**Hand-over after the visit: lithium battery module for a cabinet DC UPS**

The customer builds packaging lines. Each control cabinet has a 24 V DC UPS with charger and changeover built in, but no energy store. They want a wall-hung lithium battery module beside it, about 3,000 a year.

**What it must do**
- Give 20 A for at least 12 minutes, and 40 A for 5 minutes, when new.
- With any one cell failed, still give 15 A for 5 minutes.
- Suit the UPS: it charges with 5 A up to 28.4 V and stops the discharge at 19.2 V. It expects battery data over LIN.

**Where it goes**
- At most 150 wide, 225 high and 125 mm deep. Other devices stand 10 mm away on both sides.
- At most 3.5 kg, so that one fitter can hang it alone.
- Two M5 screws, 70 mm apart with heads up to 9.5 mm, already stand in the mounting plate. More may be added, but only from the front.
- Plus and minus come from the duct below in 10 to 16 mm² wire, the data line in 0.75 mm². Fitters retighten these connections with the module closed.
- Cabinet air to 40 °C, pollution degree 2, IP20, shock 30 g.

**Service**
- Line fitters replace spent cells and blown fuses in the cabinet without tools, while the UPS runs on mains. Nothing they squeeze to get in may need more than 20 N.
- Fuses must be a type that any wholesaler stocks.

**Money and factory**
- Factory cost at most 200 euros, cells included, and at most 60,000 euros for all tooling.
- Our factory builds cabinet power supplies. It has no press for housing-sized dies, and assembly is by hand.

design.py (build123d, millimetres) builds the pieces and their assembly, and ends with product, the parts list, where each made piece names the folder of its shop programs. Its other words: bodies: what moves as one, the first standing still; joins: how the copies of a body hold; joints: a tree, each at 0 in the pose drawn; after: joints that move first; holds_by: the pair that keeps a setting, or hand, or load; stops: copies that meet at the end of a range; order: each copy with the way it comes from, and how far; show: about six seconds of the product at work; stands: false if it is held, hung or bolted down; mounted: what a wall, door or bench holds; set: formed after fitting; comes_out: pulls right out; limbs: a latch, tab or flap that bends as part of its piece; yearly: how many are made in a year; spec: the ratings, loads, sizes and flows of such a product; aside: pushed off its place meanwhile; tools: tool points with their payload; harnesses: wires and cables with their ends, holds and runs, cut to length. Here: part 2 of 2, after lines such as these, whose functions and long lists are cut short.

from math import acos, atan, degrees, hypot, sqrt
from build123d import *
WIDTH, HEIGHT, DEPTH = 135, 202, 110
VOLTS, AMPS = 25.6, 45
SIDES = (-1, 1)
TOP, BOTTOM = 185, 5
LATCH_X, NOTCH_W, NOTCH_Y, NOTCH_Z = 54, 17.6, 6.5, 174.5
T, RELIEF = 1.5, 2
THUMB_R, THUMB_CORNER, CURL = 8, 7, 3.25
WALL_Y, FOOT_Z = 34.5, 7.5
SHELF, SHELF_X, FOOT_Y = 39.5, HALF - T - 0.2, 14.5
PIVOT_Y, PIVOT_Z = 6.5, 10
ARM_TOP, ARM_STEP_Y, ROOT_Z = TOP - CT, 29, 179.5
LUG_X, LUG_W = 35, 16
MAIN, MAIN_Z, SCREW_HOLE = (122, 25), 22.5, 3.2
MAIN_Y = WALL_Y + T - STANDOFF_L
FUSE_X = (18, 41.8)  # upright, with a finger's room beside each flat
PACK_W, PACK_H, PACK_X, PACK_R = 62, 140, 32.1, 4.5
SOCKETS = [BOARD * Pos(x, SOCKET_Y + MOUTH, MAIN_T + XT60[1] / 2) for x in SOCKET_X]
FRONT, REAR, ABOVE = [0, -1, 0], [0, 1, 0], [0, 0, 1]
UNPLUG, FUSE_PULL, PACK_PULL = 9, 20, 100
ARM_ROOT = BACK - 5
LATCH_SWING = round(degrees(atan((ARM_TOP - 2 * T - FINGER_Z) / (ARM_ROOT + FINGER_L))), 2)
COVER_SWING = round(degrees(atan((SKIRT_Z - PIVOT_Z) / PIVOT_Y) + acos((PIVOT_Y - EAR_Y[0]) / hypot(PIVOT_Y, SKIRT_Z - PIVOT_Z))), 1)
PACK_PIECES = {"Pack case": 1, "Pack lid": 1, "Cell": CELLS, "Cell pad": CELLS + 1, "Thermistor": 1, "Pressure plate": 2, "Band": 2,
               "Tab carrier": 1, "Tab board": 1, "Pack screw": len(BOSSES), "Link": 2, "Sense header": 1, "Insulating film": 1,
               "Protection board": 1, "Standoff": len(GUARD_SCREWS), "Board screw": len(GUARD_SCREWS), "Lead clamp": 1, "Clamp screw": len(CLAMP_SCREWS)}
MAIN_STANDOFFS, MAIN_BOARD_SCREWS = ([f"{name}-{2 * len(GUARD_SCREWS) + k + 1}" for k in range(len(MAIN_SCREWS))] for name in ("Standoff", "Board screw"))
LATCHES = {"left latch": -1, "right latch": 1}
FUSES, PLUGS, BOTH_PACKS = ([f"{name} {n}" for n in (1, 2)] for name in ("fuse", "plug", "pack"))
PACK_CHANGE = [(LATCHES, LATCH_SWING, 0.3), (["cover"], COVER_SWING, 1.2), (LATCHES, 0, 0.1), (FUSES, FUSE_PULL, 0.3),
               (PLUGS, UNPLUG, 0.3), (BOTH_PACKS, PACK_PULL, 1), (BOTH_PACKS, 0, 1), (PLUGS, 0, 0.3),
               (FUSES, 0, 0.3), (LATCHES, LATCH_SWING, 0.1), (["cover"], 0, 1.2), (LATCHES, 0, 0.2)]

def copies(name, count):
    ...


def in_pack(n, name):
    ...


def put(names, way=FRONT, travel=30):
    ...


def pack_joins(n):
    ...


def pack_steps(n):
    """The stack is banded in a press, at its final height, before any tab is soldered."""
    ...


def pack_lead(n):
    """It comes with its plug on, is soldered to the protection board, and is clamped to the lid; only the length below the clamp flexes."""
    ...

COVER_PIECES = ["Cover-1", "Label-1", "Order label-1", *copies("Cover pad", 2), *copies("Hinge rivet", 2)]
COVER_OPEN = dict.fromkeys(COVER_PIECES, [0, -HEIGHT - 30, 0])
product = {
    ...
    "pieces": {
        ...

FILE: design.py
        "Protection board": {"folder": "protection_board", "material": "FR4", "finish": "green plastic"},
        "Cell": {"bought": "LiFePO4 pouch cell 6053117, 3.2 V 2.5 Ah, 25 A, solder tabs", "finish": "aluminium", "grams": 82},
        "Terminal block": {"bought": "PCB terminal block, 3 poles, 10.16 mm, 16 mm2, 76 A", "material": "pa66", "finish": "#a4a5a2 plastic", "grams": 9},
        "Terminal clamp": {"bought": "PCB terminal block, 3 poles, 10.16 mm, 16 mm2, 76 A", "material": "brass, tinned", "finish": "tin", "grams": 5},
        "Fuse holder": {"bought": "PCB holder for ATO blade fuse, sprung clips, 30 A 80 V", "finish": "black plastic", "grams": 3},
        "Fuse": {"bought": "ATO blade fuse 25 A 32 V, ISO 8820-3", "finish": "#e8b060 plastic", "grams": 1.5},
        "Socket": {"bought": "XT60PW-M board socket with sprung pins, 30 A", "material": "pa66", "finish": "yellow plastic", "grams": 4},
        "Plug": {"bought": "XT60H-F cable plug, 30 A", "material": "pa66", "finish": "yellow plastic", "grams": 4},
        "Band": {"bought": "glass-filament tape 19 mm, two turns, 1000 N", "material": "polyester film", "finish": "#e6e0c8 plastic", "grams": 1.6},
        "Thermistor": {"bought": "film NTC thermistor 10k, 103JT-050", "material": "polyimide", "finish": "#c07818 plastic", "grams": 0.1},
        "Sense header": {"bought": "pin header 1x11, 2.54 mm pitch, angled", "material": "brass, tinned", "finish": "black plastic", "grams": 1},
        "Standoff": {"bought": "STANDOFF M3x5"},
        "Board screw": {"bought": "ISO7045 M3x6"},
        "Pack screw": {"bought": "TAPPING 2.9x9.5"},
        "Clamp screw": {"bought": "TAPPING 2.2x13"},
    },
    "bodies": {"frame": ["Chassis-1"], "cover": COVER_PIECES,
               **{f"{name.lower()} {n}": [f"{name}-{n}"] for name in ("Fuse", "Plug") for n in (1, 2)},
               **{f"pack {n}": [copy for name in PACK_PIECES for copy in in_pack(n, name)] for n in (1, 2)}},
    "joins": [
        *[[name, "Cover-1", "stake"] for name in copies("Hinge rivet", 2)],
        *[[name, "Cover-1", "glue"] for name in ["Label-1", "Order label-1", *copies("Cover pad", 2)]], ["Retainer pad-1", "Chassis-1", "glue"],
        *[[screw, standoff, "glue"] for screw, standoff in zip(MAIN_BOARD_SCREWS, MAIN_STANDOFFS)],  # thread locker
        *[[name, "Chassis-1", "press"] for name in MAIN_STANDOFFS],  # self-clinching
        *[[name, "Main board-1", "solder"] for name in copies("Terminal clamp", 3) + copies("Fuse holder", 2) + copies("Socket", 2)],
        *pack_joins(1), *pack_joins(2),
    ],
    # Each arm bends along its whole length
    "limbs": [{"name": name, "of": "Chassis-1", "at": [s * LATCH_X, ARM_ROOT, ARM_TOP - T / 2], "axis": [1, 0, 0], "range": [0, LATCH_SWING],
               "box": [[s * LATCH_X - 12, -THUMB_R - 1, ROOT_Z], [s * LATCH_X + 12, ARM_ROOT, TOP + 2]]} for name, s in LATCHES.items()],
    "joints": [{"name": "cover", "type": "hinge", "on": "frame", "moves": "cover", "at": [0, PIVOT_Y, PIVOT_Z], "axis": [1, 0, 0],
                "range": [0, COVER_SWING], "after": dict.fromkeys(LATCHES, LATCH_SWING), "holds_by": ["Chassis-1", "Cover-1"]},
               *[{"name": name, "type": "slide", "on": "frame", "moves": name, "at": [x, MAIN_Y, MAIN_Z], "axis": FRONT,
                  "range": [0, FUSE_PULL], "after": {"cover": COVER_SWING}, "comes_out": True} for name, x in zip(FUSES, FUSE_X)],
               *[{"name": name, "type": "slide", "on": "frame", "moves": name, "at": [s * PACK_X, WALL_Y, SHELF], "axis": FRONT,
                  "range": [0, PACK_PULL], "after": {"cover": COVER_SWING, plug: UNPLUG}, "comes_out": True} for name, plug, s in zip(BOTH_PACKS, PLUGS, SIDES)],
               # Seated, a plug is gripped by the socket's sprung pins; pulled, it is in the hand and leaves with its pack
               *[{"name": f"plug {n}", "type": "slide", "on": f"pack {n}", "moves": f"plug {n}", "at": list(place.position), "axis": ABOVE,
                  "range": [0, UNPLUG], "after": {"cover": COVER_SWING}, "comes_out": True,
                  "holds_by": [f"Plug-{n}", f"Socket-{n}"]} for n, place in enumerate(SOCKETS, 1)]],
    "stops": [{"joint": "cover", "at": COVER_SWING, "between": ["Cover-1", "Chassis-1"]},
              *[{"joint": f"plug {n}", "at": 0, "between": [f"Plug-{n}", f"Socket-{n}"]} for n in (1, 2)]],
    "order": [
        *pack_steps(1), *pack_steps(2),
        {"group": "board", "steps": [{"put": ["Main board-1"]}, put(["Terminal block-1", *copies("Terminal clamp", 3)]),
                                     put(copies("Fuse holder", 2)), put(copies("Socket", 2))]},
        {"group": "cover", "steps": [{"put": ["Cover-1"]}, put([*copies("Cover pad", 2), "Order label-1"], REAR, 110), put(["Label-1"], [1, 0, 0])]},
        {"put": ["Chassis-1"]}, put(MAIN_STANDOFFS, REAR), put(["Retainer pad-1"], travel=120),
        # The rivets are squeezed while the chassis is empty; all else goes in with the cover open
        put(["@cover"], travel=120), put(["Hinge rivet-1"], [-1, 0, 0]), put(["Hinge rivet-2"], [1, 0, 0]),
        *[{**step, "aside": COVER_OPEN} for step in (
            put(["Board bed-1"], travel=40), put(["@board"], travel=40), put(MAIN_BOARD_SCREWS, travel=40), put(["@pack 1"], travel=120),
            put(["@pack 2"], travel=120), put(copies("Plug", 2), ABOVE, UNPLUG), put(copies("Fuse", 2)))],
    ],
    # The terminal, J1, is sold empty: the installer brings plus, minus and LIN from the UPS
    "harnesses": [pack_lead(1), pack_lead(2)],
    "show": [{"move": dict.fromkeys(joints, to), "seconds": seconds} for joints, to, seconds in PACK_CHANGE],
    "stands": False,
    "mounted": ["Chassis-1"],
    "spec": {"size": [WIDTH, DEPTH, HEIGHT], "grams": 2790, "volts": 24, "amps": AMPS, "ka": 1, "watts_lost": 50, "cooling": "AN", "ip": 20,
             "mates": [["Chassis-1", f"holes {2 * LUG_X}"]],
             "swap": {"pull": FRONT, "grip": "Pack lid-1", "release": "cover", "live": True, "tools": False}},
}
